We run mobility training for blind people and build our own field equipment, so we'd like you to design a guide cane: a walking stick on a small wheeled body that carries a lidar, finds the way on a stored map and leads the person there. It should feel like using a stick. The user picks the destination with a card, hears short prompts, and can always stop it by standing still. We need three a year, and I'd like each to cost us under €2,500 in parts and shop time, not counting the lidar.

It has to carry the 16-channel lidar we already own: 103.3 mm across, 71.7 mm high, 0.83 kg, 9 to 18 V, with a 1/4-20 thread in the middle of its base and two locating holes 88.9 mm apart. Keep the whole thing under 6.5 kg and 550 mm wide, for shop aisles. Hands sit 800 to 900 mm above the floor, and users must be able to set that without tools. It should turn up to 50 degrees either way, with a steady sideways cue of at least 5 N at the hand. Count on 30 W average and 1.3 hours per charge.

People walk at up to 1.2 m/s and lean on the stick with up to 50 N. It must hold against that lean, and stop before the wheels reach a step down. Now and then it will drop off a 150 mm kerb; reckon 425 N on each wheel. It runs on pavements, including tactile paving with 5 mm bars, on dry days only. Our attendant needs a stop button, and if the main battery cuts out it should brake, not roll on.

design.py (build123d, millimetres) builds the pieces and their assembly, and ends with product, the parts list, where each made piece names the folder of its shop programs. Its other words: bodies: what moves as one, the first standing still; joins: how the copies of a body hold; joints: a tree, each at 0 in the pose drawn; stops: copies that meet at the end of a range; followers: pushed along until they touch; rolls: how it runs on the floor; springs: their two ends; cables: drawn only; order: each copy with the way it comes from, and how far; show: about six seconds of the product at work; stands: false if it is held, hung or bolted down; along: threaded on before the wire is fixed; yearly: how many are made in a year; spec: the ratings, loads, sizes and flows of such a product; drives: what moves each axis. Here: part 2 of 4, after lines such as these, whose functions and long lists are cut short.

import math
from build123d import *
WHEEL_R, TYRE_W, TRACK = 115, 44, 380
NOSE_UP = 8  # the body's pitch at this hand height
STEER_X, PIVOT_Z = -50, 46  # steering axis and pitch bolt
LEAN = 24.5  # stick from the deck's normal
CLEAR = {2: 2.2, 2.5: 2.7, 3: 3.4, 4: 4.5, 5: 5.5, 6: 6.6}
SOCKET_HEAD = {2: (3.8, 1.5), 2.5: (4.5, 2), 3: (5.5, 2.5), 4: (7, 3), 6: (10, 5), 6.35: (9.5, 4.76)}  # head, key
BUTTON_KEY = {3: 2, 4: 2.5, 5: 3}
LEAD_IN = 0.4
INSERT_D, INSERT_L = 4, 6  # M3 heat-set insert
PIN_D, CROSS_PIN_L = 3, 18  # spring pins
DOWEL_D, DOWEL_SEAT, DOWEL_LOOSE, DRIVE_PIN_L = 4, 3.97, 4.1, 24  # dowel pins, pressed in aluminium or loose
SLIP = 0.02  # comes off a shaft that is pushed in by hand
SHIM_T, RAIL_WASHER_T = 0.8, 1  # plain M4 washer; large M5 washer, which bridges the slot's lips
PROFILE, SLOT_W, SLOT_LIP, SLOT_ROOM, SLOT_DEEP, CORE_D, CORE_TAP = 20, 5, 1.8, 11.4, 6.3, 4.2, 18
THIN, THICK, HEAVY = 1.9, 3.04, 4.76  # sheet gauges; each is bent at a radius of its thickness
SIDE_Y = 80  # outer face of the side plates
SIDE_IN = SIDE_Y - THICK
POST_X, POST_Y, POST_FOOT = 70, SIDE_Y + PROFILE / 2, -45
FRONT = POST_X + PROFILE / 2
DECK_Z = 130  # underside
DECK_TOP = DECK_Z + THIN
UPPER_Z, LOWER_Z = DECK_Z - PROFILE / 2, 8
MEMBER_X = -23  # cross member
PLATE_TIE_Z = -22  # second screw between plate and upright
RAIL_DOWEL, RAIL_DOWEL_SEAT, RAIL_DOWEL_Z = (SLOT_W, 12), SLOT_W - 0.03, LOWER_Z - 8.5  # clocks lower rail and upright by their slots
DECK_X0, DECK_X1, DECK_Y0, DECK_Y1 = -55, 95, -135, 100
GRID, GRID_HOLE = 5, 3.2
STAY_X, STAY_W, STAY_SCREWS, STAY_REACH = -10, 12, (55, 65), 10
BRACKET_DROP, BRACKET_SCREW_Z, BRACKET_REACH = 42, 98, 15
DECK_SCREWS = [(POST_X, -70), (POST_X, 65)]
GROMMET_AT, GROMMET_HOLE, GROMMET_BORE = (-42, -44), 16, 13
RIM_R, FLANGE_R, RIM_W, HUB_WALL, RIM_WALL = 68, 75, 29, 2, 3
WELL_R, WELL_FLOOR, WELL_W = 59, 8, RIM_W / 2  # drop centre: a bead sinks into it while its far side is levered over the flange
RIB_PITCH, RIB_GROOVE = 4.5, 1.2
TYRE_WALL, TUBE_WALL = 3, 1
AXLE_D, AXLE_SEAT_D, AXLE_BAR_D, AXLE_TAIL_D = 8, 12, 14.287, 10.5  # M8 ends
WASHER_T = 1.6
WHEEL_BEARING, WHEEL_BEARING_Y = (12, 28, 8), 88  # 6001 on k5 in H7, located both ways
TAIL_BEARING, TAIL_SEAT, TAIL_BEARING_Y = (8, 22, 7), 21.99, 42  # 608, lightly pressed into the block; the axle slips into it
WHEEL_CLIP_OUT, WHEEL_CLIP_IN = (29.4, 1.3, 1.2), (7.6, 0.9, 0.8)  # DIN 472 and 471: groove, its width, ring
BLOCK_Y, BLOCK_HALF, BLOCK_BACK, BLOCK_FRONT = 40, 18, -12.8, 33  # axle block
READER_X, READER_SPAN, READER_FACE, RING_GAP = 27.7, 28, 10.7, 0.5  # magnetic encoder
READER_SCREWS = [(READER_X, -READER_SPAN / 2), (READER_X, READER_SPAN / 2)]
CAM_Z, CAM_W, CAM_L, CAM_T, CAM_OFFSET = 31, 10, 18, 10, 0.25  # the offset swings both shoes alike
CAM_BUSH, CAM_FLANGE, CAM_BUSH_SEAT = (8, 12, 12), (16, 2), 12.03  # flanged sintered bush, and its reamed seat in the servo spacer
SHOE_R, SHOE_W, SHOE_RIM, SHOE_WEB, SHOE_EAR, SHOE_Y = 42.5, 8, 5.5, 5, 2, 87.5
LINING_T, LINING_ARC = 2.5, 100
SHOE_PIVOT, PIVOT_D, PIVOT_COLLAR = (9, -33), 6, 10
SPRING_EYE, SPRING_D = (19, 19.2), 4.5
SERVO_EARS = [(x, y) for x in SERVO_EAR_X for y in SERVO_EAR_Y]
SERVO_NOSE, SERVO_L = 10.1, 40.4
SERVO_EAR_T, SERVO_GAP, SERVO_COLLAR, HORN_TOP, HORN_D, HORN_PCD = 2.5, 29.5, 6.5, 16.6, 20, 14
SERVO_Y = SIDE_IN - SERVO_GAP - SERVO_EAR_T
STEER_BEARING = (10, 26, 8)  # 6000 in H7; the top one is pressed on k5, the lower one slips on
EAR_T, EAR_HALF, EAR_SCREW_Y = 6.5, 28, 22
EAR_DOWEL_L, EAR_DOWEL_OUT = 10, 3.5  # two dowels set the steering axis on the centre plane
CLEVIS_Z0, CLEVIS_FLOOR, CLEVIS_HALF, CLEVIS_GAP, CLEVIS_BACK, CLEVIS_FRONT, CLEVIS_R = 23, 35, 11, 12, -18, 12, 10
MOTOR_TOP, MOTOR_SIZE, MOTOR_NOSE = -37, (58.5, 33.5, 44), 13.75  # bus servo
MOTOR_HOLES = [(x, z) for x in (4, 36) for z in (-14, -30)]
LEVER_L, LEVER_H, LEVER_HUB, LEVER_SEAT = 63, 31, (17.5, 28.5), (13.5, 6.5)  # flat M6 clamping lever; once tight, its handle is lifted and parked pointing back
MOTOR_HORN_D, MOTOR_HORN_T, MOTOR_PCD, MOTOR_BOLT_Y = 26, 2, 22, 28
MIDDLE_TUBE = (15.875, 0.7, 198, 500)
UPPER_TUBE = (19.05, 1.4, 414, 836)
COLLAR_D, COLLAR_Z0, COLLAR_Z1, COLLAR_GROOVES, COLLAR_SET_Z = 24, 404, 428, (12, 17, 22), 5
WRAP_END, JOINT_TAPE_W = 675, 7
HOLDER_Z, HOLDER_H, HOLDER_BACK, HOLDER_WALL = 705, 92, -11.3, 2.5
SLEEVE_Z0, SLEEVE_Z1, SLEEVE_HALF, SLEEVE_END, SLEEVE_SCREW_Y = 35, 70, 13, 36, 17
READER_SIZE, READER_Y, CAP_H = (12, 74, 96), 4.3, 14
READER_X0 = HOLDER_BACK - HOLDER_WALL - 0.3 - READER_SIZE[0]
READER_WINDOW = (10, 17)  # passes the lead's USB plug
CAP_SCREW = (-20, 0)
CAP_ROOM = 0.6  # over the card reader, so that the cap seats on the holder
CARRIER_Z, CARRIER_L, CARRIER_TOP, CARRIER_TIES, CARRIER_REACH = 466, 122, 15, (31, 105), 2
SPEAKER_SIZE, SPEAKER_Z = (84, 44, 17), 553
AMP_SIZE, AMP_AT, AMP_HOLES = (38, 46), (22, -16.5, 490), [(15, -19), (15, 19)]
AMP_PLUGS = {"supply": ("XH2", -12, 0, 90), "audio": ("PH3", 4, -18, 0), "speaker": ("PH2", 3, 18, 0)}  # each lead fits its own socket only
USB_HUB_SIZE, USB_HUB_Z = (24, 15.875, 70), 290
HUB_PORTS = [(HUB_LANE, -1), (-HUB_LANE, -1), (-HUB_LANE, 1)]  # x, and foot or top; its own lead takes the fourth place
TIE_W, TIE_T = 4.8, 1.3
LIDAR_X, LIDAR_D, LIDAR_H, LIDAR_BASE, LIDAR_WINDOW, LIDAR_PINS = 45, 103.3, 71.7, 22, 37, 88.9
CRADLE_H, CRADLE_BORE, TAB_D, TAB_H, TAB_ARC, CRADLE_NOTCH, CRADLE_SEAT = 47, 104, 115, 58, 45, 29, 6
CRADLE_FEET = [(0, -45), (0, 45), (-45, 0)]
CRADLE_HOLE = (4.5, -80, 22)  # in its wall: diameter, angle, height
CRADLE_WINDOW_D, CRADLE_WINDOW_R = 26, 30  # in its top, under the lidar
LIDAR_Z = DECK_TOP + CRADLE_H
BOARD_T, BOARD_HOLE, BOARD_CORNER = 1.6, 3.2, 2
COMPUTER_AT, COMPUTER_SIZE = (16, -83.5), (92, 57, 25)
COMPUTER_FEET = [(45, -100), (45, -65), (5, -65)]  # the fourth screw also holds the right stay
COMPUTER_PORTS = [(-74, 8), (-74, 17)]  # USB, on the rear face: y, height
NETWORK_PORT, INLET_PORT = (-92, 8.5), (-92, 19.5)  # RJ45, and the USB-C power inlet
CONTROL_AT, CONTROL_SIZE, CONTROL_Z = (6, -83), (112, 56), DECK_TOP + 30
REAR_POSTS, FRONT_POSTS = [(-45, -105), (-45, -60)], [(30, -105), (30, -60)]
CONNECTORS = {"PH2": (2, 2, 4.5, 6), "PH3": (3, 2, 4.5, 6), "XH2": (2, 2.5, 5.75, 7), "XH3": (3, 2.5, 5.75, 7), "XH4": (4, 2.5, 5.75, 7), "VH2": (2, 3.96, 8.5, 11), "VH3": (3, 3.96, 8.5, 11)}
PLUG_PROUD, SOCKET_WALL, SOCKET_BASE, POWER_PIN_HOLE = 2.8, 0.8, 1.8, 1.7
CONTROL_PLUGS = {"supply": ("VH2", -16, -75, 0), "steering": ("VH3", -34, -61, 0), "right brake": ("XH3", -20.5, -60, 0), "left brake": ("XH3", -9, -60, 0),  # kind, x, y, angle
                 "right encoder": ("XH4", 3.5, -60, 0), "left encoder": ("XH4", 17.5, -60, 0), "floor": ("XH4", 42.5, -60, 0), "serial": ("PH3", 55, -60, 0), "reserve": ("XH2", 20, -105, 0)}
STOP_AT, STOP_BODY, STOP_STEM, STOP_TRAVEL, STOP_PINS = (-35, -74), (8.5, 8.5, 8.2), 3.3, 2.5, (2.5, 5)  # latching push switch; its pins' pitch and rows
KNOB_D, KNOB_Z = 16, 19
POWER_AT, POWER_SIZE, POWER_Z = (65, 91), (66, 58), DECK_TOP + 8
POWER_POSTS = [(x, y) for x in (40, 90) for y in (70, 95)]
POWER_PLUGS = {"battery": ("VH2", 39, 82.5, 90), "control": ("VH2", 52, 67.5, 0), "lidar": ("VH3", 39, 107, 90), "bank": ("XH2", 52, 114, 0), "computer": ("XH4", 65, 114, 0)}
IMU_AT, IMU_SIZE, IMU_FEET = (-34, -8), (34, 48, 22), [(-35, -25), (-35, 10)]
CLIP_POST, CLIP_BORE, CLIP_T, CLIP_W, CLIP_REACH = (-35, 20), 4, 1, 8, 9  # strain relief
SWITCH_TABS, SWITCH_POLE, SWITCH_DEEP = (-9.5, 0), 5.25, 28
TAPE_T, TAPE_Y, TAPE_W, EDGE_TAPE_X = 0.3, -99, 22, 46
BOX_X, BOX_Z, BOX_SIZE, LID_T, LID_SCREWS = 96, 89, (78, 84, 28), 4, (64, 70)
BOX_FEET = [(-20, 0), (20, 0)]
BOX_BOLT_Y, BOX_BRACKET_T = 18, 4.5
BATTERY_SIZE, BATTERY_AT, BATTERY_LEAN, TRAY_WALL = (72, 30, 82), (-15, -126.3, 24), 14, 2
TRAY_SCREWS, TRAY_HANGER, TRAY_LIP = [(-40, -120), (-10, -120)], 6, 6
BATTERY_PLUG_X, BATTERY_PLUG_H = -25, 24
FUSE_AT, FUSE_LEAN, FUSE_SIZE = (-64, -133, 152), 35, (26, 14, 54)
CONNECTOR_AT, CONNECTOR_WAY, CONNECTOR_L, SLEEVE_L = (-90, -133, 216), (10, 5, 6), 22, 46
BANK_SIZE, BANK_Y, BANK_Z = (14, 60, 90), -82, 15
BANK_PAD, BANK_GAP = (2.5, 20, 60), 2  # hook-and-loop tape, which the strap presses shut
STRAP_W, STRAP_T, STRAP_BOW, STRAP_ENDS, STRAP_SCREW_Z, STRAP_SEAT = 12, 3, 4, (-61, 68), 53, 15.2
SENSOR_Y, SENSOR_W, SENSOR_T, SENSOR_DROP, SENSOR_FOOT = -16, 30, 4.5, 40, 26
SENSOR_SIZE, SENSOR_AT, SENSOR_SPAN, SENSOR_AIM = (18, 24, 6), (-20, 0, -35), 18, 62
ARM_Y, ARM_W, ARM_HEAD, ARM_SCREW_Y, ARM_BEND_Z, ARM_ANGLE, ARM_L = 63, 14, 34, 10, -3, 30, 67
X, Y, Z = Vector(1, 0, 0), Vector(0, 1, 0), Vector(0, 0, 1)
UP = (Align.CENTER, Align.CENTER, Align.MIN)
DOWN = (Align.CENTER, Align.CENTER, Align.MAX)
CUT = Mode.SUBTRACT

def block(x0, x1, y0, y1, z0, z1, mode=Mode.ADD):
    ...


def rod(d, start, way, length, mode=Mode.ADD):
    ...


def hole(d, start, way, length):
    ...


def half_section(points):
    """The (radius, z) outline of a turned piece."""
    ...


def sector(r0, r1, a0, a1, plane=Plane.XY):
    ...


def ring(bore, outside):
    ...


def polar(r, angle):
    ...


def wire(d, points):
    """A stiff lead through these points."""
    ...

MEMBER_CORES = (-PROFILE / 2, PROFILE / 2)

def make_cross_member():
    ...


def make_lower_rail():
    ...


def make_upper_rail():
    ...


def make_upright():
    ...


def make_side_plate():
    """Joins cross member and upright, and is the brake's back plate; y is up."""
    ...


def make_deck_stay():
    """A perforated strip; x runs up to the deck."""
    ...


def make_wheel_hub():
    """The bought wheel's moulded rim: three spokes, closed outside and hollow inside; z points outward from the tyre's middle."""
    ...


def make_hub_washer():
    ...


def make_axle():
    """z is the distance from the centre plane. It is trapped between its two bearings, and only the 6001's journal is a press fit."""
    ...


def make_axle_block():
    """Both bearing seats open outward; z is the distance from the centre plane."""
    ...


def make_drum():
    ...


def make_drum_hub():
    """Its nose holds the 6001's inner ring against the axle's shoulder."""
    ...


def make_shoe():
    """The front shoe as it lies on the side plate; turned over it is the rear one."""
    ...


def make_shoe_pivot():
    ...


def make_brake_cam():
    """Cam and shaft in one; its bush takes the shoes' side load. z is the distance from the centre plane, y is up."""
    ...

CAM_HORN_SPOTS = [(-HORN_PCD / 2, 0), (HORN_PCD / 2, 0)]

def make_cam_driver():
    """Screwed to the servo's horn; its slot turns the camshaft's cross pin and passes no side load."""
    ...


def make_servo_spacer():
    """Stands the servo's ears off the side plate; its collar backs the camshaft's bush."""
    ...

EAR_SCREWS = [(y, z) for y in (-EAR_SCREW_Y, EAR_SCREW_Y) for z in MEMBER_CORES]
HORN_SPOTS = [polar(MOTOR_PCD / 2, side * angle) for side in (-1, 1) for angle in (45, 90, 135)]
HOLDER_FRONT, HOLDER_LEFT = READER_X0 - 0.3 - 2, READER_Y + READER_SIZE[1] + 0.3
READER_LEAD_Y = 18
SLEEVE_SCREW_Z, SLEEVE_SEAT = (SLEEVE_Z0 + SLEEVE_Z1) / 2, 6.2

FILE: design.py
def make_holder():
    """Holds the card reader behind the stick, facing the user; the stick's axis is z."""
    inside = HOLDER_BACK - HOLDER_WALL
    with BuildPart() as holder:
        with BuildSketch(Plane.XY.offset(SLEEVE_Z0)) as sleeve:
            with Locations((inside, -SLEEVE_HALF)):
                RectangleRounded(SLEEVE_HALF - inside, SLEEVE_END + SLEEVE_HALF, 3, align=Align.MIN)
        extrude(amount=SLEEVE_Z1 - SLEEVE_Z0)
        block(inside, HOLDER_BACK, -4, HOLDER_LEFT - 8, 0, HOLDER_H)  # back
        block(HOLDER_FRONT, HOLDER_BACK, -4, READER_Y - 0.3, 0, HOLDER_H)  # side
        block(HOLDER_FRONT, HOLDER_BACK + 1.2, -4, HOLDER_LEFT + 3, 0, 20)  # foot
        block(READER_X0 - 0.3, inside, READER_Y - 0.3, HOLDER_LEFT, 3, 20, CUT)
        with Locations((READER_X0 + READER_SIZE[0] / 2, READER_LEAD_Y, 0)):
            Box(*READER_WINDOW, 3, align=UP, mode=CUT)
        hole(UPPER_TUBE[0] + 0.15, (0, 0, SLEEVE_Z0), Z, SLEEVE_Z1 - SLEEVE_Z0)
        block(-0.75, 0.75, 0, SLEEVE_END, SLEEVE_Z0, SLEEVE_Z1, CUT)  # clamp slit
        hole(CLEAR[3], (inside, SLEEVE_SCREW_Y, SLEEVE_SCREW_Z), X, SLEEVE_HALF - inside)
        hole(6.2, (SLEEVE_SEAT, SLEEVE_SCREW_Y, SLEEVE_SCREW_Z), X, SLEEVE_HALF)
        hole(INSERT_D, (inside, SLEEVE_SCREW_Y, SLEEVE_SCREW_Z), X, INSERT_L)
        hole(2.3, (*CAP_SCREW, HOLDER_H), -Z, 12)
    return holder.part


CAP_SEAT = 5


def make_holder_cap():
    with BuildPart() as cap:
        block(HOLDER_FRONT - 1.5, HOLDER_BACK + 1.2, -14, HOLDER_LEFT + 4, 0, CAP_H)
        fillet(cap.edges().filter_by(Axis.Z), 2)
        chamfer(cap.faces().sort_by(Axis.Z)[-1].edges(), 1)
        block(READER_X0 - 0.3, HOLDER_BACK - HOLDER_WALL, READER_Y - 0.3, HOLDER_LEFT, 0, READER_SIZE[2] + 3 - HOLDER_H + CAP_ROOM, CUT)
        hole(GRID_HOLE, (*CAP_SCREW, 0), Z, CAP_H)
        hole(6, (*CAP_SCREW, CAP_SEAT), Z, CAP_H)
    return cap.part


WRAP_D = UPPER_TUBE[0] + 2 * TAPE_T


def tie_loop(d, reach, corner, thick):
    """The strap of a cable tie round a tube and what lies against it toward -x."""
    def bundle(grow):
        with BuildSketch() as face:
            Circle(d / 2 + grow)
            if reach:
                with Locations((-reach - d / 2 - grow, 0)):
                    Rectangle(reach + d / 2 + grow, d + 2 * grow, align=(Align.MIN, Align.CENTER))
                fillet(face.vertices().group_by(Axis.X)[0], corner + grow)
        return face.sketch
    with BuildSketch() as loop:
        add(bundle(thick))
        add(bundle(0), mode=CUT)
    return loop.sketch


def make_audio_carrier():
    """A saddle on the stick for speaker, audio adapter and amplifier; the stick's axis is z."""
    wall, amp_z = AMP_AT[1] + 5, AMP_AT[2] - CARRIER_Z
    with BuildPart() as carrier:
        block(5, CARRIER_TOP, -8, 8, 0, CARRIER_L)
        with BuildSketch(Plane(origin=(CARRIER_TOP, 0, SPEAKER_Z - CARRIER_Z), x_dir=Z, z_dir=X)):
            SlotOverall(*SPEAKER_SIZE[:2])
        extrude(amount=-2)  # the speaker's backing
        block(CARRIER_TOP - 2, CARRIER_TOP, wall, 22, 0, 50)
        block(AMP_AT[0] - AMP_SIZE[0] / 2, AMP_AT[0] + AMP_SIZE[0] / 2, wall - 2, wall, amp_z - AMP_SIZE[1] / 2, amp_z + AMP_SIZE[1] / 2)
        for x, z in AMP_HOLES + [(-x, z) for x, z in AMP_HOLES]:
            rod(5.5, (AMP_AT[0] + x, AMP_AT[1], amp_z + z), Y, 3)
        for x, z in AMP_HOLES:
            hole(1.8, (AMP_AT[0] + x, AMP_AT[1], amp_z + z), Y, 5)
        hole(WRAP_D, (0, 0, 0), Z, CARRIER_L)
        for z in CARRIER_TIES:
            extrude(Location((0, 0, z), 180) * tie_loop(WRAP_D, CARRIER_REACH, WRAP_D / 2 - 0.1, TIE_T + 0.3), amount=TIE_W / 2 + 0.5, dir=Z, both=True, mode=CUT)
    return carrier.part


# ================================================================ printed mounts
def make_cradle():
    """A hollow pedestal with four tabs; the two pins are the lidar's, 88.9 apart."""
    def outline(inset):
        with BuildSketch() as plan:
            Circle(CRADLE_BORE / 2 - inset)
            with Locations(Location((CRADLE_NOTCH - inset * math.sqrt(2), 0), -45)):
                Rectangle(60, 60, align=Align.MIN, mode=CUT)
        return plan.sketch

    with BuildPart() as cradle:
        extrude(outline(0), amount=CRADLE_H, dir=Z)
        extrude(outline(2), amount=CRADLE_H - 3, dir=Z, mode=CUT)
        for k in range(4):
            extrude(sector(CRADLE_BORE / 2, TAB_D / 2, 45 + 90 * k - TAB_ARC / 2, 45 + 90 * k + TAB_ARC / 2), amount=TAB_H, dir=Z)
        for angle in range(45, 360, 90):
            hole(CRADLE_WINDOW_D, (*polar(CRADLE_WINDOW_R, angle), CRADLE_H), -Z, 3)
        d, angle, z = CRADLE_HOLE
        hole(d, (*polar(CRADLE_BORE / 2 + 1, angle), z), (*polar(-1, angle), 0), 4)
        rod(18, (0, 0, CRADLE_H), -Z, CRADLE_SEAT)
        hole(6.8, (0, 0, CRADLE_H), -Z, CRADLE_SEAT)
        for x, y in CRADLE_FEET:
            rod(11, (x, y, 0), Z, CRADLE_H)
            hole(INSERT_D, (x, y, 0), Z, INSERT_L + 2)
        for y in (-LIDAR_PINS / 2, LIDAR_PINS / 2):
            with Locations((0, y, CRADLE_H)):
                Cone(1.9, 1.6, 4, align=UP)
    return cradle.part


def make_box_bracket():
    """Stands the interface box off the upper rail; its origin is the middle of the rail's front."""
    out, drop = BOX_X - FRONT, UPPER_Z - BOX_Z
    with BuildPart() as bracket:
        block(0, out, -28, 28, -9, 9)
        block(out - BOX_BRACKET_T, out, -28, 28, -drop - 10, 9)
        fillet(bracket.edges().filter_by(Axis.X).group_by(Axis.Z)[0], 4)
        block(3, out, -11, 11, -6, 6, CUT)
        block(-1.5, 0, -10, 10, -SLOT_W / 2 + 0.15, SLOT_W / 2 - 0.15)  # key in the rail's slot
        for y in (-BOX_BOLT_Y, BOX_BOLT_Y):
            hole(CLEAR[4], (0, y, 0), X, out)
            hole(8, (EAR_T, y, 0), X, out)
        for y, z in BOX_FEET:
            hole(CLEAR[4], (0, y, z - drop), X, out)
    return bracket.part


BATTERY_PLACE = Location(BATTERY_AT, (0, -BATTERY_LEAN, 0))


def make_battery_tray():
    """The pack slides in from behind and drops behind a lip; chassis coordinates."""
    long, wide, high = BATTERY_SIZE[0] / 2, BATTERY_SIZE[1] / 2 + 0.3, BATTERY_SIZE[2] - 3
    inner = BATTERY_AT[1] + wide
    with BuildPart() as tray:
        with Locations(BATTERY_PLACE):
            block(-long, long + TRAY_WALL, -wide - TRAY_WALL, wide + TRAY_WALL, -TRAY_WALL, high)
            block(-long - 0.3 - TRAY_WALL, -long, -wide - TRAY_WALL, wide + TRAY_WALL, -TRAY_WALL, TRAY_LIP)
        block(TRAY_SCREWS[0][0] - 1, TRAY_SCREWS[1][0] + 7, inner, inner + TRAY_HANGER, DECK_Z - 70, DECK_Z)
        block(TRAY_SCREWS[0][0] - 7, TRAY_SCREWS[1][0] + 7, TRAY_SCREWS[0][1] - 7, inner, DECK_Z - 9, DECK_Z)
        with Locations(BATTERY_PLACE):
            block(-long - 0.3, long, -wide, wide, 0, high + 1, CUT)
            block(long, long + TRAY_WALL, 2 - wide, wide - 2, 22, high, CUT)
        for x, y in TRAY_SCREWS:
            hole(INSERT_D, (x, y, DECK_Z), -Z, INSERT_L + 1.5)
    return tray.part


def make_bank_strap():
    """A bowed perforated strip; its origin lies on the upright, behind the power bank's middle."""
    thick, half = BANK_GAP + BANK_SIZE[0], BANK_SIZE[2] / 2
    r = (half ** 2 + STRAP_BOW ** 2) / (2 * STRAP_BOW)
    ends = [math.degrees(math.asin(z / r)) for z in STRAP_ENDS]
    with BuildPart() as strap:
        extrude(sector(r, r + STRAP_T, *ends, Plane.XZ.shift_origin((thick + STRAP_BOW - r, 0, 0))), amount=STRAP_W / 2, dir=Y, both=True)
        for end in (-1, 1):
            block(thick, thick + 2.5, -STRAP_W / 2, STRAP_W / 2, end * (half - 5) - 2.5, end * (half - 5) + 2.5)  # pads on the pack
            rod(9, (0, 0, end * STRAP_SCREW_Z), X, STRAP_SEAT + 0.5)
            hole(6.5, (STRAP_SEAT, 0, end * STRAP_SCREW_Z), X, thick)
            hole(CLEAR[3], (0, 0, end * STRAP_SCREW_Z), X, STRAP_SEAT + 1)
        for z in [GRID * (k + 0.5) for k in (*range(-7, 7), 12)]:
            hole(2.6, (thick - 7, 0, z), X, thick)
    return strap.part


SENSOR_PLACE = Location(SENSOR_AT, (0, -SENSOR_AIM, 0))


def make_sensor_bracket():
    """Its origin is its screw, on the lower rail's front; the sensor looks forward under its lower edge."""
    half = SENSOR_W / 2
    with BuildPart() as bracket:
        with BuildSketch(Plane.YZ):
            with Locations((0, 2)):
                Circle(half)
                Rectangle(SENSOR_W, SENSOR_DROP + 2, align=(Align.CENTER, Align.MAX))
            Circle(CLEAR[4] / 2, mode=CUT)
            with PolarLocations(10, 4):
                Circle(1.1, mode=CUT)
        extrude(amount=SENSOR_T)
        for side in (-1, 1):
            block(SENSOR_T, SENSOR_T + 3, side * (half - 1.5) - 1.5, side * (half - 1.5) + 1.5, -SENSOR_DROP, -6)
        block(-1.5, 0, -half + 1, -12, -SLOT_W / 2 + 0.15, SLOT_W / 2 - 0.15)  # keys in the rail's slot
        block(-1.5, 0, 12, half - 1, -SLOT_W / 2 + 0.15, SLOT_W / 2 - 0.15)
        for y in (-half, half - 2.5):
            block(-SENSOR_FOOT, 0, y, y + 2.5, -SENSOR_DROP, 7 - SENSOR_DROP)
        with Locations(SENSOR_PLACE):
            Box(SENSOR_SIZE[0], SENSOR_W, 5, align=UP)
            with GridLocations(0, SENSOR_SPAN, 1, 2):
                Cylinder(0.9, 5, align=UP, mode=CUT)
    return bracket.part


# ================================================================ circuit boards
def bare_board(size, holes, d, plugs, centre=(0, 0)):
    power_pins = [(x + u, y + v) for kind, x, y, angle in plugs.values() if kind.startswith("VH")
                  for pins, pitch, *_ in [CONNECTORS[kind]] for u, v in (polar((k - (pins - 1) / 2) * pitch, angle) for k in range(pins))]
    with BuildPart() as board:
        with BuildSketch():
            RectangleRounded(*size, BOARD_CORNER)
            for spots, bore in ((holes, d), (power_pins, POWER_PIN_HOLE)):
                for spot in on_board(spots, centre):
                    with Locations(spot):
                        Circle(bore / 2, mode=CUT)
        extrude(amount=BOARD_T)
    return board.part


def on_board(spots, centre):
    return [(x - centre[0], y - centre[1]) for x, y in spots]


def make_control_board():
    return bare_board(CONTROL_SIZE, REAR_POSTS + FRONT_POSTS, BOARD_HOLE, CONTROL_PLUGS, CONTROL_AT)


def make_power_board():
    return bare_board(POWER_SIZE, POWER_POSTS, BOARD_HOLE, POWER_PLUGS, POWER_AT)


def make_amplifier_board():
    return bare_board(AMP_SIZE, AMP_HOLES, CLEAR[2.5], AMP_PLUGS)


# ================================================================ bought units
def make_tyre():
    r = TYRE_W / 2
    with BuildPart() as tyre:
        with BuildSketch(Plane.XZ):
            with Locations((RIM_R - 0.2, 0)):
                Rectangle(12, RIM_W, align=(Align.MIN, Align.CENTER))  # beads
            with Locations((WHEEL_R - r, 0)):
                Circle(r)
                Circle(r - TYRE_WALL, mode=CUT)
            with Locations((RIM_R, 0)):
                Rectangle(r, RIM_W / 2, mode=CUT)  # open between the beads
            for k in range(-2, 3):
                with Locations(Location((WHEEL_R - r, 0), math.degrees(k * RIB_PITCH / r))):
                    with Locations((r, 0)):
                        Rectangle(2 * RIB_GROOVE, RIB_GROOVE, mode=CUT)
        revolve(axis=Axis.Z)
    return tyre.part


VALVE_KNEE, VALVE_WAY = Vector(WELL_R - 8, 0, 0), Vector(-1, 0, 1).normalized()


def make_inner_tube():
    middle, r = WHEEL_R - TYRE_W / 2, TYRE_W / 2 - TYRE_WALL - 0.05
    with BuildPart() as tube:
        with BuildSketch(Plane.XZ):
            with Locations((middle, 0)):
                Circle(r)
                Circle(r - TUBE_WALL, mode=CUT)
            with Locations((middle - r + 0.6, 0)):
                Rectangle(3, 11)  # lies on the rim tape
        revolve(axis=Axis.Z)
        rod(6, VALVE_KNEE, X, middle - r - VALVE_KNEE.X)
        with Locations(VALVE_KNEE):
            Sphere(3.4)
        rod(6, VALVE_KNEE, VALVE_WAY, 14)
    return tube.part


def make_valve_cap():
    with BuildPart() as cap:
        Cylinder(4, 16, align=UP)
        chamfer(cap.edges().sort_by(Axis.Z)[-1], 1)
        hole(6, (0, 0, 0), Z, 10)
    return cap.part


def make_lidar_base():
    with BuildPart() as base:
        Cylinder(LIDAR_D / 2, LIDAR_BASE, align=UP)
        chamfer(base.edges().sort_by(Axis.Z)[0], 1)
        rod(12, (0, 0, LIDAR_BASE), Z, 25)  # spindle
        rod(11, (-40, 0, 11), -X, 22)  # cable boot
        hole(6.35, (0, 0, 0), Z, 8)  # 1/4-20
        for y in (-LIDAR_PINS / 2, LIDAR_PINS / 2):
            hole(4, (0, y, 0), Z, 5.5)
    return base.part


def make_lidar_window():
    with BuildPart() as window:
        extrude(Plane.XY.offset(LIDAR_BASE) * ring(LIDAR_D - 6, LIDAR_D - 1), amount=LIDAR_WINDOW)
    return window.part


def make_lidar_cap():
    with BuildPart() as cap:
        rod(LIDAR_D, (0, 0, LIDAR_H), -Z, LIDAR_H - LIDAR_BASE - LIDAR_WINDOW)
        fillet(cap.edges().sort_by(Axis.Z)[-1], 1.5)
    return cap.part


def make_lidar_rotor():
    with BuildPart() as rotor:
        rod(90, (0, 0, LIDAR_BASE + 0.1), Z, LIDAR_WINDOW - 0.3)
        hole(12.05, (0, 0, LIDAR_BASE), Z, 25.2)
        for y in (-14, 14):
            hole(25, (34, y, LIDAR_BASE + LIDAR_WINDOW / 2), X, 15)  # sending and receiving lens
    return rotor.part


def make_bumper():
    with BuildPart() as bumper:
        extrude(sector(LIDAR_D / 2, LIDAR_D / 2 + 8, -29, 29), amount=12, dir=Z)
        fillet([e for e in bumper.edges() if math.hypot(e.position_at(0.5).X, e.position_at(0.5).Y) > LIDAR_D / 2 + 1], 2)
    return bumper.part


LID_SPOTS = [(x * LID_SCREWS[0] / 2, y * LID_SCREWS[1] / 2) for x in (-1, 1) for y in (-1, 1)]
BOX_NETWORK, BOX_SUPPLY, BOX_LEAD = (-BOX_SIZE[0] / 2, 17, 16), (BOX_SIZE[0] / 2, -24, 14), (BOX_SIZE[0] / 2, 11, 14)
USB_NOSE, USB_C_NOSE, NETWORK_NOSE = (12, 4.5, 8), (8.25, 2.4, 6.65), (11.7, 8, 10)  # USB-A, USB-C, RJ45


def socket_for(nose, at, way, across):
    with Locations(Plane(origin=at, x_dir=across, z_dir=way)):
        Box(nose[0] - 0.04, nose[1] - 0.04, nose[2], align=UP, mode=CUT)  # its contact springs grip the plug


def make_interface_box():
    """z points out of its lid, y up."""
    with BuildPart() as box:
        with BuildSketch():
            RectangleRounded(*BOX_SIZE[:2], 7)
        extrude(amount=BOX_SIZE[2])
        for x, y in BOX_FEET:
            hole(4, (x, y, 0), Z, 8)
        for x, y in LID_SPOTS:
            hole(3, (x, y, BOX_SIZE[2]), -Z, 9)
        socket_for(NETWORK_NOSE, BOX_NETWORK, X, Y)
        hole(5.46, BOX_SUPPLY, -X, 9)
        rod(11, BOX_LEAD, X, 6)
    return box.part


def make_interface_lid():
    with BuildPart() as lid:
        with BuildSketch(Plane.XY.offset(BOX_SIZE[2])):
            RectangleRounded(*BOX_SIZE[:2], 7)
        extrude(amount=LID_T)
        fillet(lid.faces().sort_by(Axis.Z)[-1].edges(), 1.2)
        with BuildSketch(Plane.XY.offset(BOX_SIZE[2] + LID_T)):
            RectangleRounded(BOX_SIZE[0] - 6, BOX_SIZE[1] - 6, 4)
        extrude(amount=-0.6, mode=CUT)
        for x, y in LID_SPOTS:
            hole(GRID_HOLE, (x, y, BOX_SIZE[2]), Z, LID_T)
            hole(6, (x, y, BOX_SIZE[2] + 2), Z, LID_T)
    return lid.part


def lead_plug(nose, body, length):
    """Its nose points down from z = 0."""
    with BuildPart() as plug:
        Box(*body, length, align=UP)
        fillet(plug.edges().filter_by(Axis.Z), 2)
        chamfer(plug.faces().sort_by(Axis.Z)[-1].edges(), 1.5)
        Box(*nose, align=DOWN)
    return plug.part


def board_socket(pins, pitch, deep, high):
    wide = pins * pitch + 3 * SOCKET_WALL
    with BuildPart() as socket:
        Box(wide, deep, high, align=UP)
        socket_for((wide - 2 * SOCKET_WALL, deep - 2 * SOCKET_WALL, high - SOCKET_BASE), (0, 0, high), -Z, X)
        block(-1, 1, -deep / 2, 0, 3, high, CUT)  # keyway
    return socket.part


def board_plug(pins, pitch, deep, high):
    wide = pins * pitch + 3 * SOCKET_WALL
    with BuildPart() as plug:
        with Locations((0, 0, SOCKET_BASE)):
            Box(wide - 2 * SOCKET_WALL, deep - 2 * SOCKET_WALL, high + PLUG_PROUD - SOCKET_BASE, align=UP)
        with Locations((0, 0, high + PLUG_PROUD)):
            Box(wide, deep - 2 * SOCKET_WALL, 1, align=DOWN)  # finger flange
        block(-0.9, 0.9, -deep / 2, 0, 3.2, high + PLUG_PROUD)  # key
    return plug.part


def make_supply_plug():
    with BuildPart() as plug:
        Cone(5, 3.5, 20, align=UP)
        Cylinder(2.75, 9, align=DOWN)
    return plug.part


COMPUTER_SCREWS = COMPUTER_FEET + [(STAY_X, -SIDE_Y - STAY_REACH)]
COMPUTER_REAR = COMPUTER_AT[0] - COMPUTER_SIZE[0] / 2


def make_computer():
    long, wide, high = COMPUTER_SIZE
    with BuildPart() as case:
        Box(*COMPUTER_SIZE, align=UP)
        fillet(case.edges().filter_by(Axis.Z), 5)
        fillet(case.faces().sort_by(Axis.Z)[-1].edges(), 1.5)
        for x, y in on_board(COMPUTER_SCREWS, COMPUTER_AT):
            hole(3, (x, y, 0), Z, 8)
        for x, y in on_board(FRONT_POSTS, COMPUTER_AT):
            hole(3, (x, y, high), -Z, 8)
        for y, z in COMPUTER_PORTS:
            socket_for(USB_NOSE, (-long / 2, y - COMPUTER_AT[1], z), X, Y)
        for nose, (y, z) in ((NETWORK_NOSE, NETWORK_PORT), (USB_C_NOSE, INLET_PORT)):
            socket_for(nose, (-long / 2, y - COMPUTER_AT[1], z), X, Y)
        for x, w in ((-6, 7), (8, 7.5), (22, 7.5), (35, 9)):  # spare ports
            socket_for((w, 3.5, 4), (x, -wide / 2, 9), Y, X)
    return case.part


def make_imu():
    with BuildPart() as imu:
        Box(*IMU_SIZE, align=UP)
        fillet(imu.edges().filter_by(Axis.Z), 4)
        chamfer(imu.faces().sort_by(Axis.Z)[-1].edges(), 2.5)
        for x, y in on_board(IMU_FEET, IMU_AT):
            hole(3, (x, y, 0), Z, 8)
    return imu.part


PLUG_NOSE, PLUG_CORES, CRIMP = (14, 7, 8), (-3, 3), (6, 6)


def make_battery_plug():
    with BuildPart() as plug:
        add(lead_plug(PLUG_NOSE, (19, 11), BATTERY_PLUG_H))
        for x in PLUG_CORES:
            hole(4.5, (x, 0, BATTERY_PLUG_H), -Z, 5)
    return plug.part


def make_battery():
    with BuildPart() as pack:
        Box(*BATTERY_SIZE, align=UP)
        fillet(pack.edges().filter_by(Axis.Z), 3)
        fillet(pack.faces().sort_by(Axis.Z)[-1].edges(), 2)
        socket_for(PLUG_NOSE, (BATTERY_PLUG_X, 0, BATTERY_SIZE[2]), -Z, X)
    return pack.part


def make_battery_strap():
    long, wide = BATTERY_SIZE[0] + TRAY_WALL, BATTERY_SIZE[1] + 0.6 + 2 * TRAY_WALL
    with BuildPart() as strap:
        with BuildSketch():
            with Locations((TRAY_WALL / 2, 0)):
                RectangleRounded(long + 2.4, wide + 2.4, 1.2)
                Rectangle(long, wide, mode=CUT)
        extrude(amount=16)
    return strap.part


def make_fuse_holder():
    """With its stiff leads; chassis coordinates."""
    body = Location(FUSE_AT, (0, -FUSE_LEAN, 0))
    plug = BATTERY_PLACE * Pos(BATTERY_PLUG_X, 0, BATTERY_SIZE[2] + BATTERY_PLUG_H)
    with BuildPart() as holder:
        with BuildSketch(Plane(body * Rot(90, 0, 0))):
            w, h = FUSE_SIZE[0] / 2, FUSE_SIZE[2]
            Polygon((7 - w, 0), (w - 7, 0), (w, 9), (w, h - 9), (w - 7, h), (7 - w, h), (-w, h - 9), (-w, 9), align=None)
        extrude(amount=FUSE_SIZE[1] / 2, both=True)
        fillet(holder.edges(), 2.5)
        for x in PLUG_CORES:
            with Locations(plug * Pos(x, 0, -5)):
                Cylinder(2.25, 6, align=UP)
            add(wire(4.3, [(plug * Pos(x, 0, z)).position for z in (0, 3)] + [(body * Pos(x, 0, z)).position for z in (-2, 5)]))
        way = Vector(CONNECTOR_WAY).normalized()
        add(wire(5.5, [(body * Pos(0, 0, z)).position for z in (FUSE_SIZE[2] - 5, FUSE_SIZE[2] + 3)] + [Vector(CONNECTOR_AT) - way * k for k in (9, 4, 1)]))
        rod(CRIMP[0], Vector(CONNECTOR_AT) - way * 2, way, CRIMP[1] + 2)
    return holder.part


def make_lead_connector():
    with BuildPart() as connector:
        Box(13, 13, CONNECTOR_L * 0.6, align=UP)
        Box(10, 10, CONNECTOR_L, align=UP)
        fillet(connector.edges().filter_by(Axis.Z), 2)
        hole(CRIMP[0], (0, 0, 0), Z, CRIMP[1])
    return connector.part


def make_lead_sleeve():
    with BuildPart() as sleeve:
        revolve(half_section([(0, 0), (5, 0), (5, SLEEVE_L * 0.6), (3.5, SLEEVE_L * 0.7), (3, SLEEVE_L), (0, SLEEVE_L)]), Axis.Z)
    return sleeve.part


def make_power_bank():
    with BuildPart() as bank:
        Box(*BANK_SIZE)
        fillet(bank.edges().filter_by(Axis.Z), 4)
    return bank.part


def make_bank_pad():
    with BuildPart() as pad:
        Box(*BANK_PAD, align=(Align.MIN, Align.CENTER, Align.CENTER))
    return pad.part


def make_cable_clip():
    """A P-clip, closed; its screw stands at the origin."""
    r = CLIP_BORE / 2 + CLIP_T
    with BuildPart() as clip:
        with BuildSketch(Plane.XZ):
            with Locations((-CLIP_W / 2, 0)):
                Rectangle(CLIP_W / 2 + CLIP_REACH, 2 * CLIP_T, align=Align.MIN)
            with Locations((CLIP_REACH, r)):
                Circle(r)
                Circle(CLIP_BORE / 2, mode=CUT)
        extrude(amount=CLIP_W / 2, both=True)
        hole(CLEAR[3], (0, 0, 0), Z, 2 * CLIP_T)
    return clip.part


def make_floor_sensor():
    """Looks down from z = 0."""
    with BuildPart() as sensor:
        Box(*SENSOR_SIZE[:2], BOARD_T, align=DOWN)
        Box(SENSOR_SIZE[0], 12, SENSOR_SIZE[2], align=DOWN)
        for y in (-SENSOR_SPAN / 2, SENSOR_SPAN / 2):
            hole(2.4, (0, y, 0), -Z, BOARD_T)
        for y in (-3, 3):
            hole(3, (0, y, -SENSOR_SIZE[2]), Z, 1)
    return sensor.part

def make_steering_motor():
    long, wide, high = MOTOR_SIZE
    with BuildPart() as case:
        block(-MOTOR_NOSE, long - MOTOR_NOSE, -wide / 2, wide / 2, -high, 0)
        chamfer(case.edges().filter_by(Axis.Z), 2)
        hole(MOTOR_HORN_D + 0.5, (0, 0, 0), -Z, 2.6)
        hole(STEER_BEARING[0] + 0.05, (0, 0, 0), -Z, 10)
        for side in (-1, 1):
            for x, z in MOTOR_HOLES:
                hole(2.5, (x, side * wide / 2, z), -side * Y, 5)
    return case.part


def make_steering_horn():
    with BuildPart() as horn:
        rod(MOTOR_HORN_D, (0, 0, -2.5), Z, 2.5 + MOTOR_HORN_T)
        rod(STEER_BEARING[0] - SLIP, (0, 0, -9.9), Z, 9.9 + MOTOR_HORN_T + 2)
        for x, y in HORN_SPOTS:
            hole(2.5, (x, y, -2.5), Z, 2.5 + MOTOR_HORN_T)
    return horn.part


def make_brake_servo():
    """Standard case, 40.4 x 20; the underside of its ears lies on z = 0."""
    with BuildPart() as case:
        block(SERVO_NOSE - SERVO_L, SERVO_NOSE, -10, 10, -26.7, 10)
        fillet(case.edges().filter_by(Axis.Z), 1)
        with BuildSketch():
            with Locations((SERVO_NOSE - SERVO_L / 2, 0)):
                RectangleRounded(54.5, 20, 1.6)
            with Locations(*SERVO_EARS):
                Circle(1.7, mode=CUT)  # eyelets for M3
        extrude(amount=SERVO_EAR_T)
        rod(13, (0, 0, 10), Z, 1.6)
        hole(5.95, (0, 0, 11.6), -Z, 8)
    return case.part


def make_brake_horn():
    with BuildPart() as horn:
        rod(5.9, (0, 0, 3.7), Z, 9)
        rod(9, (0, 0, 11.7), Z, 3)
        rod(HORN_D, (0, 0, HORN_TOP), -Z, 3)
        for x, y in CAM_HORN_SPOTS:
            hole(3, (x, y, HORN_TOP), -Z, 3)
    return horn.part


def make_lining():
    with BuildPart() as lining:
        extrude(sector(SHOE_R, SHOE_R + LINING_T, -LINING_ARC / 2, LINING_ARC / 2), amount=SHOE_W / 2, dir=Z, both=True)
    return lining.part


def make_cam_bush():
    """Its flange seats on z = 0."""
    bore, outside, length = CAM_BUSH
    with BuildPart() as bush:
        rod(outside, (0, 0, CAM_FLANGE[1]), -Z, length)
        rod(CAM_FLANGE[0], (0, 0, 0), Z, CAM_FLANGE[1])
        hole(bore, (0, 0, CAM_FLANGE[1]), -Z, length)
        rims = bush.edges().filter_by(GeomType.CIRCLE).group_by(Axis.Z)
        chamfer(rims[0] + rims[-1], LEAD_IN)
    return bush.part


def make_lever_insert():
    """The clamping lever's tapped steel core; it presses on z = 0."""
    with BuildPart() as insert:
        Cylinder(LEVER_SEAT[0] / 2, LEVER_SEAT[1], align=UP)
        chamfer(insert.edges().sort_by(Axis.Z)[0], 0.5)
        rod(11.5, (0, 0, 0), Z, 17)  # toothed
        rod(5, (0, 0, 17), Z, 7.5)
        rod(8.5, (0, 0, 24.5), Z, 3)  # the screw that keeps the lever on
        hole(6, (0, 0, 0), Z, 10)
    return insert.part


def make_pitch_lever():
    hub, top = LEVER_HUB
    with BuildPart() as lever:
        for x, z, wide, high in ((0, 22, 5.5, 4.5), (0.3 * LEVER_L, 25, 4.5, 3.5), (0.65 * LEVER_L, LEVER_H - 3.8, 5, 3.2), (LEVER_L, LEVER_H - 3.2, 5.5, 3.2)):
            with BuildSketch(Plane(origin=(x, 0, z), x_dir=Y, z_dir=X)):
                Ellipse(wide, high)
        loft()
        fillet(lever.edges().group_by(Axis.X)[-1], 1.4)
        with Locations((0, 0, LEVER_SEAT[1])):
            Cone(hub / 2, 0.44 * hub, top - LEVER_SEAT[1], align=UP)
        fillet(lever.edges().filter_by(GeomType.CIRCLE).group_by(Axis.Z)[-1], 1)
        for d, z0, z1 in ((11.7, 0, 17.5), (5.2, 17.5, 18.5), (8.8, 18.5, top)):
            hole(d, (0, 0, z0), Z, z1 - z0)
    return lever.part


def make_shoe_spring():
    """A close-wound tension spring whose hooks stand square to the shoes' ears."""
    r, apex, half = SPRING_D / 2 - 0.25, SPRING_EYE[0] - 0.8, SPRING_EYE[0] - 4.5
    with BuildPart() as spring:
        rod(SPRING_D, (-half, 0, 0), X, 2 * half)
        hole(SPRING_D - 1.04, (-half, 0, 0), X, 2 * half)
        for end in (-1, 1):
            add(wire(0.48, [(end * x, 0, end * z) for x, z in ((half - 0.2, r), (half + 0.5, r), (apex - 1.6, r), (apex - 0.3, 0.55 * r), (apex, 0), (apex - 0.3, -0.55 * r), (apex - 1.8, -r))]))
    return spring.part


def make_encoder_reader():
    with BuildPart() as reader:
        block(READER_FACE, READER_FACE + 25, -17.5, 17.5, 0, 10)
        fillet(reader.edges().filter_by(Axis.Z), 1.5)
        for x, y in READER_SCREWS:
            hole(CLEAR[3], (x, y, 0), Z, 10)
            hole(5.8, (x, y, 6.8), Z, 4)
        rod(7, (READER_FACE + 25, 0, 5), X, 4)
    return reader.part


def make_encoder_ring():
    with BuildPart() as rim:
        Cylinder(20.37 / 2, 10, align=UP)
        Cylinder(7.5, 18, align=UP)
        hole(AXLE_D, (0, 0, 0), Z, 18)
        for way in (X, Y):
            hole(3, (0, 0, 14), way, 8)
    return rim.part


def make_toggle_switch():
    """Two-pole M12 toggle switch; the deck's underside lies on z = 0."""
    with BuildPart() as switch:
        Box(29, 19, 20, align=DOWN)
        Cylinder(6, 12, align=UP)
        with Locations(Location((0, 0, 8), (0, -9, 0))):
            Cone(2, 2.6, 19, align=UP)
        with Locations(*[(x, pole * SWITCH_POLE, -20) for x in SWITCH_TABS for pole in (-1, 1)]):
            Box(0.8, 6.3, SWITCH_DEEP - 20, align=DOWN)
    return switch.part


STEM_FOOT = STOP_BODY[2] - 1.75


def make_stop_switch():
    with BuildPart() as switch:
        Box(*STOP_BODY, align=UP)
        chamfer(switch.faces().sort_by(Axis.Z)[-1].edges(), 0.3)
        with Locations((0, 0, STEM_FOOT)):
            Box(STOP_STEM + 0.2, STOP_STEM + 0.2, STOP_BODY[2], align=UP, mode=CUT)
        with Locations((0, 0, STEM_FOOT + 1.05)):
            Box(STOP_STEM + 1.2, STOP_STEM + 1.2, STOP_TRAVEL + 1.1, align=DOWN, mode=CUT)  # room for the stem's foot
    return switch.part


def make_stop_knob():
    """The switch's stem with its ball cap."""
    with BuildPart() as knob:
        with Locations((0, 0, STEM_FOOT)):
            Box(STOP_STEM + 1, STOP_STEM + 1, 1, align=UP)
            Box(STOP_STEM, STOP_STEM, KNOB_Z - STEM_FOOT, align=UP)
        with Locations((0, 0, KNOB_Z)):
            Sphere(KNOB_D / 2)
    return knob.part


def make_grommet():
    bore, groove = GROMMET_BORE / 2, GROMMET_HOLE / 2
    with BuildPart() as grommet:
        revolve(half_section([(bore, -1.5), (groove + 1.5, -1.5), (groove + 1.5, 0), (groove, 0), (groove, THIN), (groove + 1.5, THIN), (groove + 1.5, THIN + 1.5), (bore, THIN + 1.5)]), Axis.Z)
    return grommet.part


def tape(points, width):
    """Tape stuck along these (x, z) points, on their left."""
    ways = [(Vector(b) - Vector(a)).normalized() for a, b in zip(points, points[1:])]
    normals = [Vector(-w.Y, w.X) for w in ways]
    mitres = [(a + b) / (1 + a.dot(b)) for a, b in zip(normals[:1] + normals, normals + normals[-1:])]
    with BuildPart() as strip:
        with BuildSketch(Plane.XZ):
            Polygon(*points, *[Vector(p) + m * TAPE_T for p, m in zip(points, mitres)][::-1], align=None)
        extrude(amount=width / 2, both=True)
    return strip.part


def make_board_tape():
    edge, top = CONTROL_AT[0] + CONTROL_SIZE[0] / 2, CONTROL_Z + BOARD_T
    return tape([(edge - 24, top), (edge, top), (DECK_X1 - 9, DECK_TOP), (DECK_X1, DECK_TOP), (DECK_X1, DECK_Z), (DECK_X1 - 10, DECK_Z)], TAPE_W)


def make_edge_tape():
    return tape([(-20, THIN), (0, THIN), (0, 0), (-8, 0)], 28)


def make_stick_wrap():
    with BuildPart() as wrap:
        extrude(ring(UPPER_TUBE[0], WRAP_D), amount=WRAP_END - COLLAR_Z1)
    return wrap.part


def make_joint_tape():
    with BuildPart() as band:
        extrude(ring(MIDDLE_TUBE[0], MIDDLE_TUBE[0] + 2 * TAPE_T), amount=JOINT_TAPE_W)
    return band.part


def make_speaker():
    with BuildPart() as speaker:
        with BuildSketch():
            SlotOverall(*SPEAKER_SIZE[:2])
        extrude(amount=SPEAKER_SIZE[2])
        fillet(speaker.faces().sort_by(Axis.Z)[-1].edges(), 2)
        with BuildSketch(Plane.XY.offset(SPEAKER_SIZE[2])):
            SlotOverall(SPEAKER_SIZE[0] - 6, SPEAKER_SIZE[1] - 6)
        extrude(amount=-0.6, mode=CUT)  # cloth grille
    return speaker.part


def make_audio_adapter():
    with BuildPart() as adapter:
        Box(12, 26, 20)
        fillet(adapter.edges().filter_by(Axis.X), 3)
        socket_for(USB_NOSE, (0, 0, -10), Z, Y)
    return adapter.part


def make_card_reader():
    with BuildPart() as reader:
        Box(*READER_SIZE, align=Align.MIN)
        fillet(reader.edges().filter_by(Axis.Z), 2)
    return reader.part


def make_usb_hub():
    with BuildPart() as hub:
        Box(*USB_HUB_SIZE)
        fillet(hub.edges().filter_by(Axis.Z), 2)
        for x, end in HUB_PORTS:
            socket_for(USB_NOSE, (x, 0, end * USB_HUB_SIZE[2] / 2), -end * Z, Y)
    return hub.part


def cable_tie(d, reach=0, corner=0, tail=0, tail_angle=0):
    with BuildPart() as tie:
        extrude(tie_loop(d, reach, corner, TIE_T), amount=TIE_W / 2, dir=Z, both=True)
        block(d / 2 + 0.4, d / 2 + 6, -4, 4, -TIE_W / 2 - 0.6, TIE_W / 2 + 0.6)  # ratchet head
        if tail:
            with Locations(Location((d / 2 + 3.5, 0, 0), tail_angle)):
                block(0, tail, -TIE_T / 2, TIE_T / 2, -TIE_W / 2, TIE_W / 2)
    return tie.part


# ================================================================ standard parts
def key_socket(key, top, deep):
    with BuildSketch(Plane.XY.offset(top - deep)) as socket:
        RegularPolygon(key / 2, 6, major_radius=False)
    return Solid.extrude(socket.sketch.face(), Z * deep)


def cap_screw(d, length):
    head, key = SOCKET_HEAD[d]
    with BuildPart() as screw:
        revolve(half_section([(0, -length), (0.38 * d, -length), (d / 2, 0.12 * d - length), (d / 2, 0), (head / 2, 0), (head / 2, 0.9 * d), (0.45 * head, d), (0, d)]), Axis.Z)
        add(key_socket(key, d, 0.55 * d), mode=CUT)
    return screw.part


def button_screw(d, length):
    with BuildPart() as screw:
        with BuildSketch(Plane.XZ):
            with BuildLine():
                Polyline((0.38 * d, 0.55 * d), (0, 0.55 * d), (0, -length), (0.38 * d, -length), (d / 2, 0.12 * d - length), (d / 2, 0), (0.95 * d, 0), (0.95 * d, 0.08 * d))
                RadiusArc((0.38 * d, 0.55 * d), (0.95 * d, 0.08 * d), 1.1 * d)
            make_face()
        revolve(axis=Axis.Z)
        add(key_socket(BUTTON_KEY[d], 0.55 * d, 0.35 * d), mode=CUT)
    return screw.part


def tapping_screw(d, length):
    with BuildPart() as screw:
        revolve(half_section([(0, -length), (0.1 * d, -length), (d / 2, 0.8 * d - length), (d / 2, 0), (0.95 * d, 0), (0.95 * d, 0.48 * d), (0.62 * d, 0.83 * d), (0, 0.83 * d)]), Axis.Z)
        with Locations(Location((0, 0, 0.83 * d), 0), Location((0, 0, 0.83 * d), 90)):
            Box(d, 0.22 * d, 0.45 * d, align=DOWN, mode=CUT)
    return screw.part


def set_screw(d, length):
    with BuildPart() as screw:
        revolve(half_section([(0, -length), (0.38 * d, -length), (d / 2, 0.12 * d - length), (d / 2, 0), (0, 0)]), Axis.Z)
        add(key_socket(d / 2, 0, 0.39 * length), mode=CUT)
    return screw.part


def hex_nut(d, flats, high, collar=0):
    with BuildPart() as nut:
        Cylinder(0.58 * flats, high, align=UP)
        chamfer(nut.edges().filter_by(GeomType.CIRCLE), 0.07 * flats)
        with BuildSketch():
            RegularPolygon(flats / 2, 6, major_radius=False)
        extrude(amount=high, mode=Mode.INTERSECT)
        if collar:
            with Locations((0, 0, high)):
                Cone(0.47 * flats, 0.4 * flats, collar, align=UP)
        hole(d, (0, 0, 0), Z, high + collar)
    return nut.part


def hex_bolt(d, length, flats, high):
    with BuildPart() as bolt:
        add(hex_nut(d, flats, high))
        rod(d, (0, 0, high), -Z, high + length)
        chamfer(bolt.edges().sort_by(Axis.Z)[0], 0.1 * d)
    return bolt.part


def standoff(length, stud=0):
    with BuildPart() as post:
        with BuildSketch():
            RegularPolygon(2.75, 6, major_radius=False)
        extrude(amount=length)
        hole(3, (0, 0, length), -Z, 4.5 if stud else length)
        if stud:
            rod(3, (0, 0, 0), -Z, stud)
    return post.part


def plain_ring(bore, outside, high):
    with BuildPart() as washer:
        extrude(ring(bore, outside), amount=high, dir=Z)
    return washer.part


def bearing_rings(size):
    bore, outside, wide = size
    split = bore + 0.32 * (outside - bore)
    return plain_ring(bore, split, wide), plain_ring(split + 0.1, outside, wide)


def slot_nut(d):
    """For the 5 mm slot, where its sprung ball keeps it in place; its shoulders lie on z = 0."""
    half = [(2.4, 0.8), (2.4, 0), (4, 0), (4, -2.4), (2.7, -3.7)]
    with BuildPart() as nut:
        with BuildSketch(Plane.YZ.offset(-4)):
            Polygon(*half[::-1], *[(-y, z) for y, z in half], align=None)
        extrude(amount=11.5, dir=X)
        with Locations((5.9, 0, SLOT_LIP - SLOT_DEEP + 1)):
            Sphere(1)
        hole(d, (0, 0, 1), -Z, 5)
    return nut.part


def spring_pin(d, length):
    with BuildPart() as pin:
        Cylinder(d / 2, length)
        chamfer(pin.edges().filter_by(GeomType.CIRCLE), 0.3)
        Cylinder(0.3 * d, length, mode=CUT)
        block(-0.06 * d, 0.06 * d, -d, 0, -length / 2, length / 2, CUT)
    return pin.part


def dowel(d, length):
    with BuildPart() as pin:
        Cylinder(d / 2, length, align=UP)
        chamfer(pin.edges().filter_by(GeomType.CIRCLE), 0.1 * d)
    return pin.part


def circlip(size, inside):
    groove, _, thick = size
    r, way = groove / 2, -1 if inside else 1
    width, lug = (0.1 * groove, 0.17 * groove) if inside else (1.5, 3.2)
    with BuildPart() as clip:
        with BuildSketch():
            add(ring(*sorted((groove, groove + way * 2 * width))))
            add(sector(*sorted((r, r + way * lug)), -130, -50))
            Rectangle(0.22 * groove, groove + lug, align=(Align.CENTER, Align.MAX), mode=CUT)
            with Locations(*[polar(r + way * lug * 0.58, a) for a in (-117, -63)]):
                Circle(lug * 0.2, mode=CUT)
        extrude(amount=thick)
    return clip.part


# ================================================================ places
CHASSIS = Location((0, 0, WHEEL_R), (0, -NOSE_UP, 0))
STEER = CHASSIS * Pos(STEER_X, 0, 0)
STICK = STEER * Location((0, 0, PIVOT_Z), (0, -LEAN, 0))
SIDES = (-1, 1)  # right, left


def on(frame, at, z=Z, x=None):
    return frame * Location(Plane(origin=at, x_dir=x or (Y if abs(z.X) > 0.9 else X), z_dir=z))


def at(x, y, z, up=Z, along=None):
    return on(CHASSIS, (x, y, z), up, along)


def outward(side, y=0):
    return at(0, side * y, 0, side * Y)


SERVOS = [at(0, s * SERVO_Y, CAM_Z, s * Y, -X) for s in SIDES]
CAMS = [at(0, 0, CAM_Z, s * Y, -s * X) for s in SIDES]
ENCODERS = [at(0, s * BLOCK_Y, 0, -s * Y) for s in SIDES]
SHOES = [at(0, s * SHOE_Y, 0, -f * Y, f * X) for s in SIDES for f in (1, -1)]
PIVOTS = [at(f * SHOE_PIVOT[0], s * SIDE_Y, SHOE_PIVOT[1], s * Y) for s in SIDES for f in (1, -1)]
MOTOR, COUPLING = STEER * Pos(0, 0, MOTOR_TOP), STEER * Pos(0, 0, MOTOR_TOP + MOTOR_HORN_T)
ARM = at(FRONT, ARM_Y, ARM_BEND_Z, X, -Z)
SENSOR = at(FRONT, SENSOR_Y, LOWER_Z) * SENSOR_PLACE
LEVER = on(STEER, (0, CLEVIS_HALF + WASHER_T, PIVOT_Z), Y, -X)
BOX = at(BOX_X, 0, BOX_Z, X)
LIDAR = at(LIDAR_X, 0, LIDAR_Z)
BATTERY = CHASSIS * BATTERY_PLACE
CONNECTOR = CHASSIS * Location(Plane(origin=CONNECTOR_AT, z_dir=CONNECTOR_WAY))
HOLDER = STICK * Pos(0, 0, HOLDER_Z)
AMPLIFIER = on(STICK, AMP_AT, -Y)
HUB_X = -(MIDDLE_TUBE[0] + USB_HUB_SIZE[0]) / 2
HUB_SOCKETS = [on(STICK, (HUB_X + x, 0, USB_HUB_Z + end * USB_HUB_SIZE[2] / 2), end * Z, Y) for x, end in HUB_PORTS]
CRADLE_SCREWS = [(LIDAR_X + x, y) for x, y in CRADLE_FEET]
NUT_SCREWS = [(STAY_X, SIDE_Y + STAY_REACH), (POST_X, -SIDE_Y - PROFILE - BRACKET_REACH)]
BUNDLE_TIES = (245, 396)
PLUG_L = 18
CLIPS = [at(*CLIP_POST, CONTROL_Z, Z, -X), at(*IMU_FEET[1], DECK_Z, -Z, -X)]  # for the stick's lead and the battery's pair
RAIL_ENDS = [(-1, LOWER_Z, RAIL_WASHER_T), (1, LOWER_Z, RAIL_WASHER_T), (-1, UPPER_Z, THIN), (1, UPPER_Z, RAIL_WASHER_T)]  # side, height, what lies under the head
COLLAR_SCREW_L = 20
COLLAR_SCREW_TIP = -math.sqrt((MIDDLE_TUBE[0] / 2 - MIDDLE_TUBE[1]) ** 2 - 1.5 ** 2)  # on the far wall
HEADERS = {kind: [(board, frame * Location((x, y, BOARD_T), angle))
                  for board, frame, plugs in (("Control board", at(0, 0, CONTROL_Z), CONTROL_PLUGS), ("Power board", at(0, 0, POWER_Z), POWER_PLUGS), ("Amplifier board", AMPLIFIER, AMP_PLUGS))
                  for k, x, y, angle in plugs.values() if k == kind] for kind in CONNECTORS}

# Where screws enter a profile's slot: on its face, z pointing out of it and x along it
HOUSING_SLOTS = [at(MEMBER_X - PROFILE / 2, y, z, -X, Y) for y, z in EAR_SCREWS]
MOTOR_SLOTS = [at(MEMBER_X, s * MOTOR_BOLT_Y, -PROFILE, -Z, Y) for s in SIDES]
PLATE_SLOTS = [at(POST_X, s * SIDE_Y, PLATE_TIE_Z, -s * Y, Z) for s in SIDES]
BRACKET_SLOT = at(POST_X, -SIDE_Y - PROFILE, BRACKET_SCREW_Z, -Y, -Z)
ARM_SLOTS = [at(FRONT, ARM_Y + s * ARM_SCREW_Y, LOWER_Z, X, -Y) for s in SIDES]
SENSOR_SLOT = at(FRONT, SENSOR_Y, LOWER_Z, X, Y)
BOX_SLOTS = [at(FRONT, s * BOX_BOLT_Y, UPPER_Z, X, s * Y) for s in SIDES]
STRAP_SLOTS = [at(FRONT, -POST_Y, BANK_Z + s * STRAP_SCREW_Z, X, Z) for s in SIDES]
DECK_SLOTS = [at(x, y, DECK_Z, Z, -Y if y > 0 else Y) for x, y in DECK_SCREWS]


def lifted(z):
    return Pos(0, 0, z)


if __name__ == "__main__":
    upright, side_plate, stay = make_upright(), make_side_plate(), make_deck_stay()
    hub, tyre, valve_cap, hub_washer, axle, axle_block = make_wheel_hub(), make_tyre(), make_valve_cap(), make_hub_washer(), make_axle(), make_axle_block()
    drum, drum_hub, shoe, lining, pivot, cam = make_drum(), make_drum_hub(), make_shoe(), make_lining(), make_shoe_pivot(), make_brake_cam()
    servo, horn, servo_spacer, spring, cam_bush, cam_driver = make_brake_servo(), make_brake_horn(), make_servo_spacer(), make_shoe_spring(), make_cam_bush(), make_cam_driver()
    reader, encoder_ring, inner_tube = make_encoder_reader(), make_encoder_ring(), make_inner_tube()
    (wheel_inner, wheel_outer), (tail_inner, tail_outer), (steer_inner, steer_outer) = map(bearing_rings, (WHEEL_BEARING, TAIL_BEARING, STEER_BEARING))
    block_clip, axle_clip = circlip(WHEEL_CLIP_OUT, True), circlip(WHEEL_CLIP_IN, False)
    nut_m3, nut_m4, lock_m3, lock_m8 = slot_nut(3), slot_nut(4), hex_nut(3, 5.5, 2.4, 1.6), hex_nut(8, 13, 6.8, 2.4)
    m3 = {n: button_screw(3, n) for n in (5, 6, 8, 16, 20)}
    m4 = {n: button_screw(4, n) for n in (8, 10)}
    m5 = {n: button_screw(5, n) for n in (16, 35)}
    horn_screw, cap_m25, cap_m3, servo_screw, cap_m4, cap_m4_short = cap_screw(2.5, 10), cap_screw(2.5, 6), cap_screw(3, 12), cap_screw(3, 35), cap_screw(4, 12), cap_screw(4, 10)
    grub_m3, small_tapper, pin = set_screw(3, 4), tapping_screw(2.2, 6.5), spring_pin(PIN_D, CROSS_PIN_L)
    drive_pin, ear_dowel, rail_dowel = dowel(DOWEL_D, DRIVE_PIN_L), dowel(DOWEL_D, EAR_DOWEL_L), dowel(*RAIL_DOWEL)
    washer_m3, washer_m6, washer_m8 = plain_ring(3.2, 9, 0.8), plain_ring(6.4, 12, WASHER_T), plain_ring(8.4, 16, WASHER_T)
    washer_m4, washer_m5, cable_clip = plain_ring(4.3, 9, SHIM_T), plain_ring(5.3, 15, RAIL_WASHER_T), make_cable_clip()
    insert, tall_post, short_post, power_post = plain_ring(3, INSERT_D, -INSERT_L), standoff(CONTROL_Z - DECK_TOP), standoff(5, 6), standoff(POWER_Z - DECK_TOP)
    usb_plug, network_plug = lead_plug(USB_NOSE, (15, 8), PLUG_L), lead_plug(NETWORK_NOSE, (14, 12), PLUG_L)
    sockets, plugs = ({kind: make(*size) for kind, size in CONNECTORS.items()} for make in (board_socket, board_plug))
    stop_tie, bundle_tie = cable_tie(UPPER_TUBE[0], tail=5), cable_tie(MIDDLE_TUBE[0], 9, 6, 45, 90)
    toggle, toggle_nut = make_toggle_switch(), hex_nut(12, 14, 2.5)

    assembly = Compound(children=[
        at(MEMBER_X, 0, 0, -Y) * make_cross_member(),  # Cross member-1
        at(POST_X, 0, LOWER_Z, -Y) * make_lower_rail(),  # Lower rail-1
        at(POST_X, 0, UPPER_Z, -Y) * make_upper_rail(),  # Upper rail-1
        *[at(POST_X, s * POST_Y, POST_FOOT) * upright for s in SIDES],  # Upright
        *[at(0, y, 0, -Y) * side_plate for y in (-SIDE_IN, SIDE_Y)],  # Side plate
        *[at(POST_X, s * (SIDE_Y - (THICK + RAIL_DOWEL[1]) / 2), RAIL_DOWEL_Z, s * Y) * rail_dowel for s in SIDES],  # Rail dowel
        *[at(MEMBER_X, s * SIDE_Y, z, s * Y) * m5[16] for s in SIDES for z in MEMBER_CORES],  # Member screw
        *[at(POST_X, s * (SIDE_Y + PROFILE + t), z, s * Y) * m5[35] for s, z, t in RAIL_ENDS],  # Rail screw
        *[at(POST_X, s * (SIDE_Y + PROFILE), z, s * Y) * washer_m5 for s, z, t in RAIL_ENDS if t == RAIL_WASHER_T],  # Rail washer
        *[p * lifted(-SLOT_LIP) * nut_m4 for p in HOUSING_SLOTS + MOTOR_SLOTS + PLATE_SLOTS + [BRACKET_SLOT] + ARM_SLOTS + [SENSOR_SLOT] + BOX_SLOTS],  # Slot nut M4
        *[p * lifted(-SLOT_LIP) * nut_m3 for p in STRAP_SLOTS + DECK_SLOTS],  # Slot nut M3
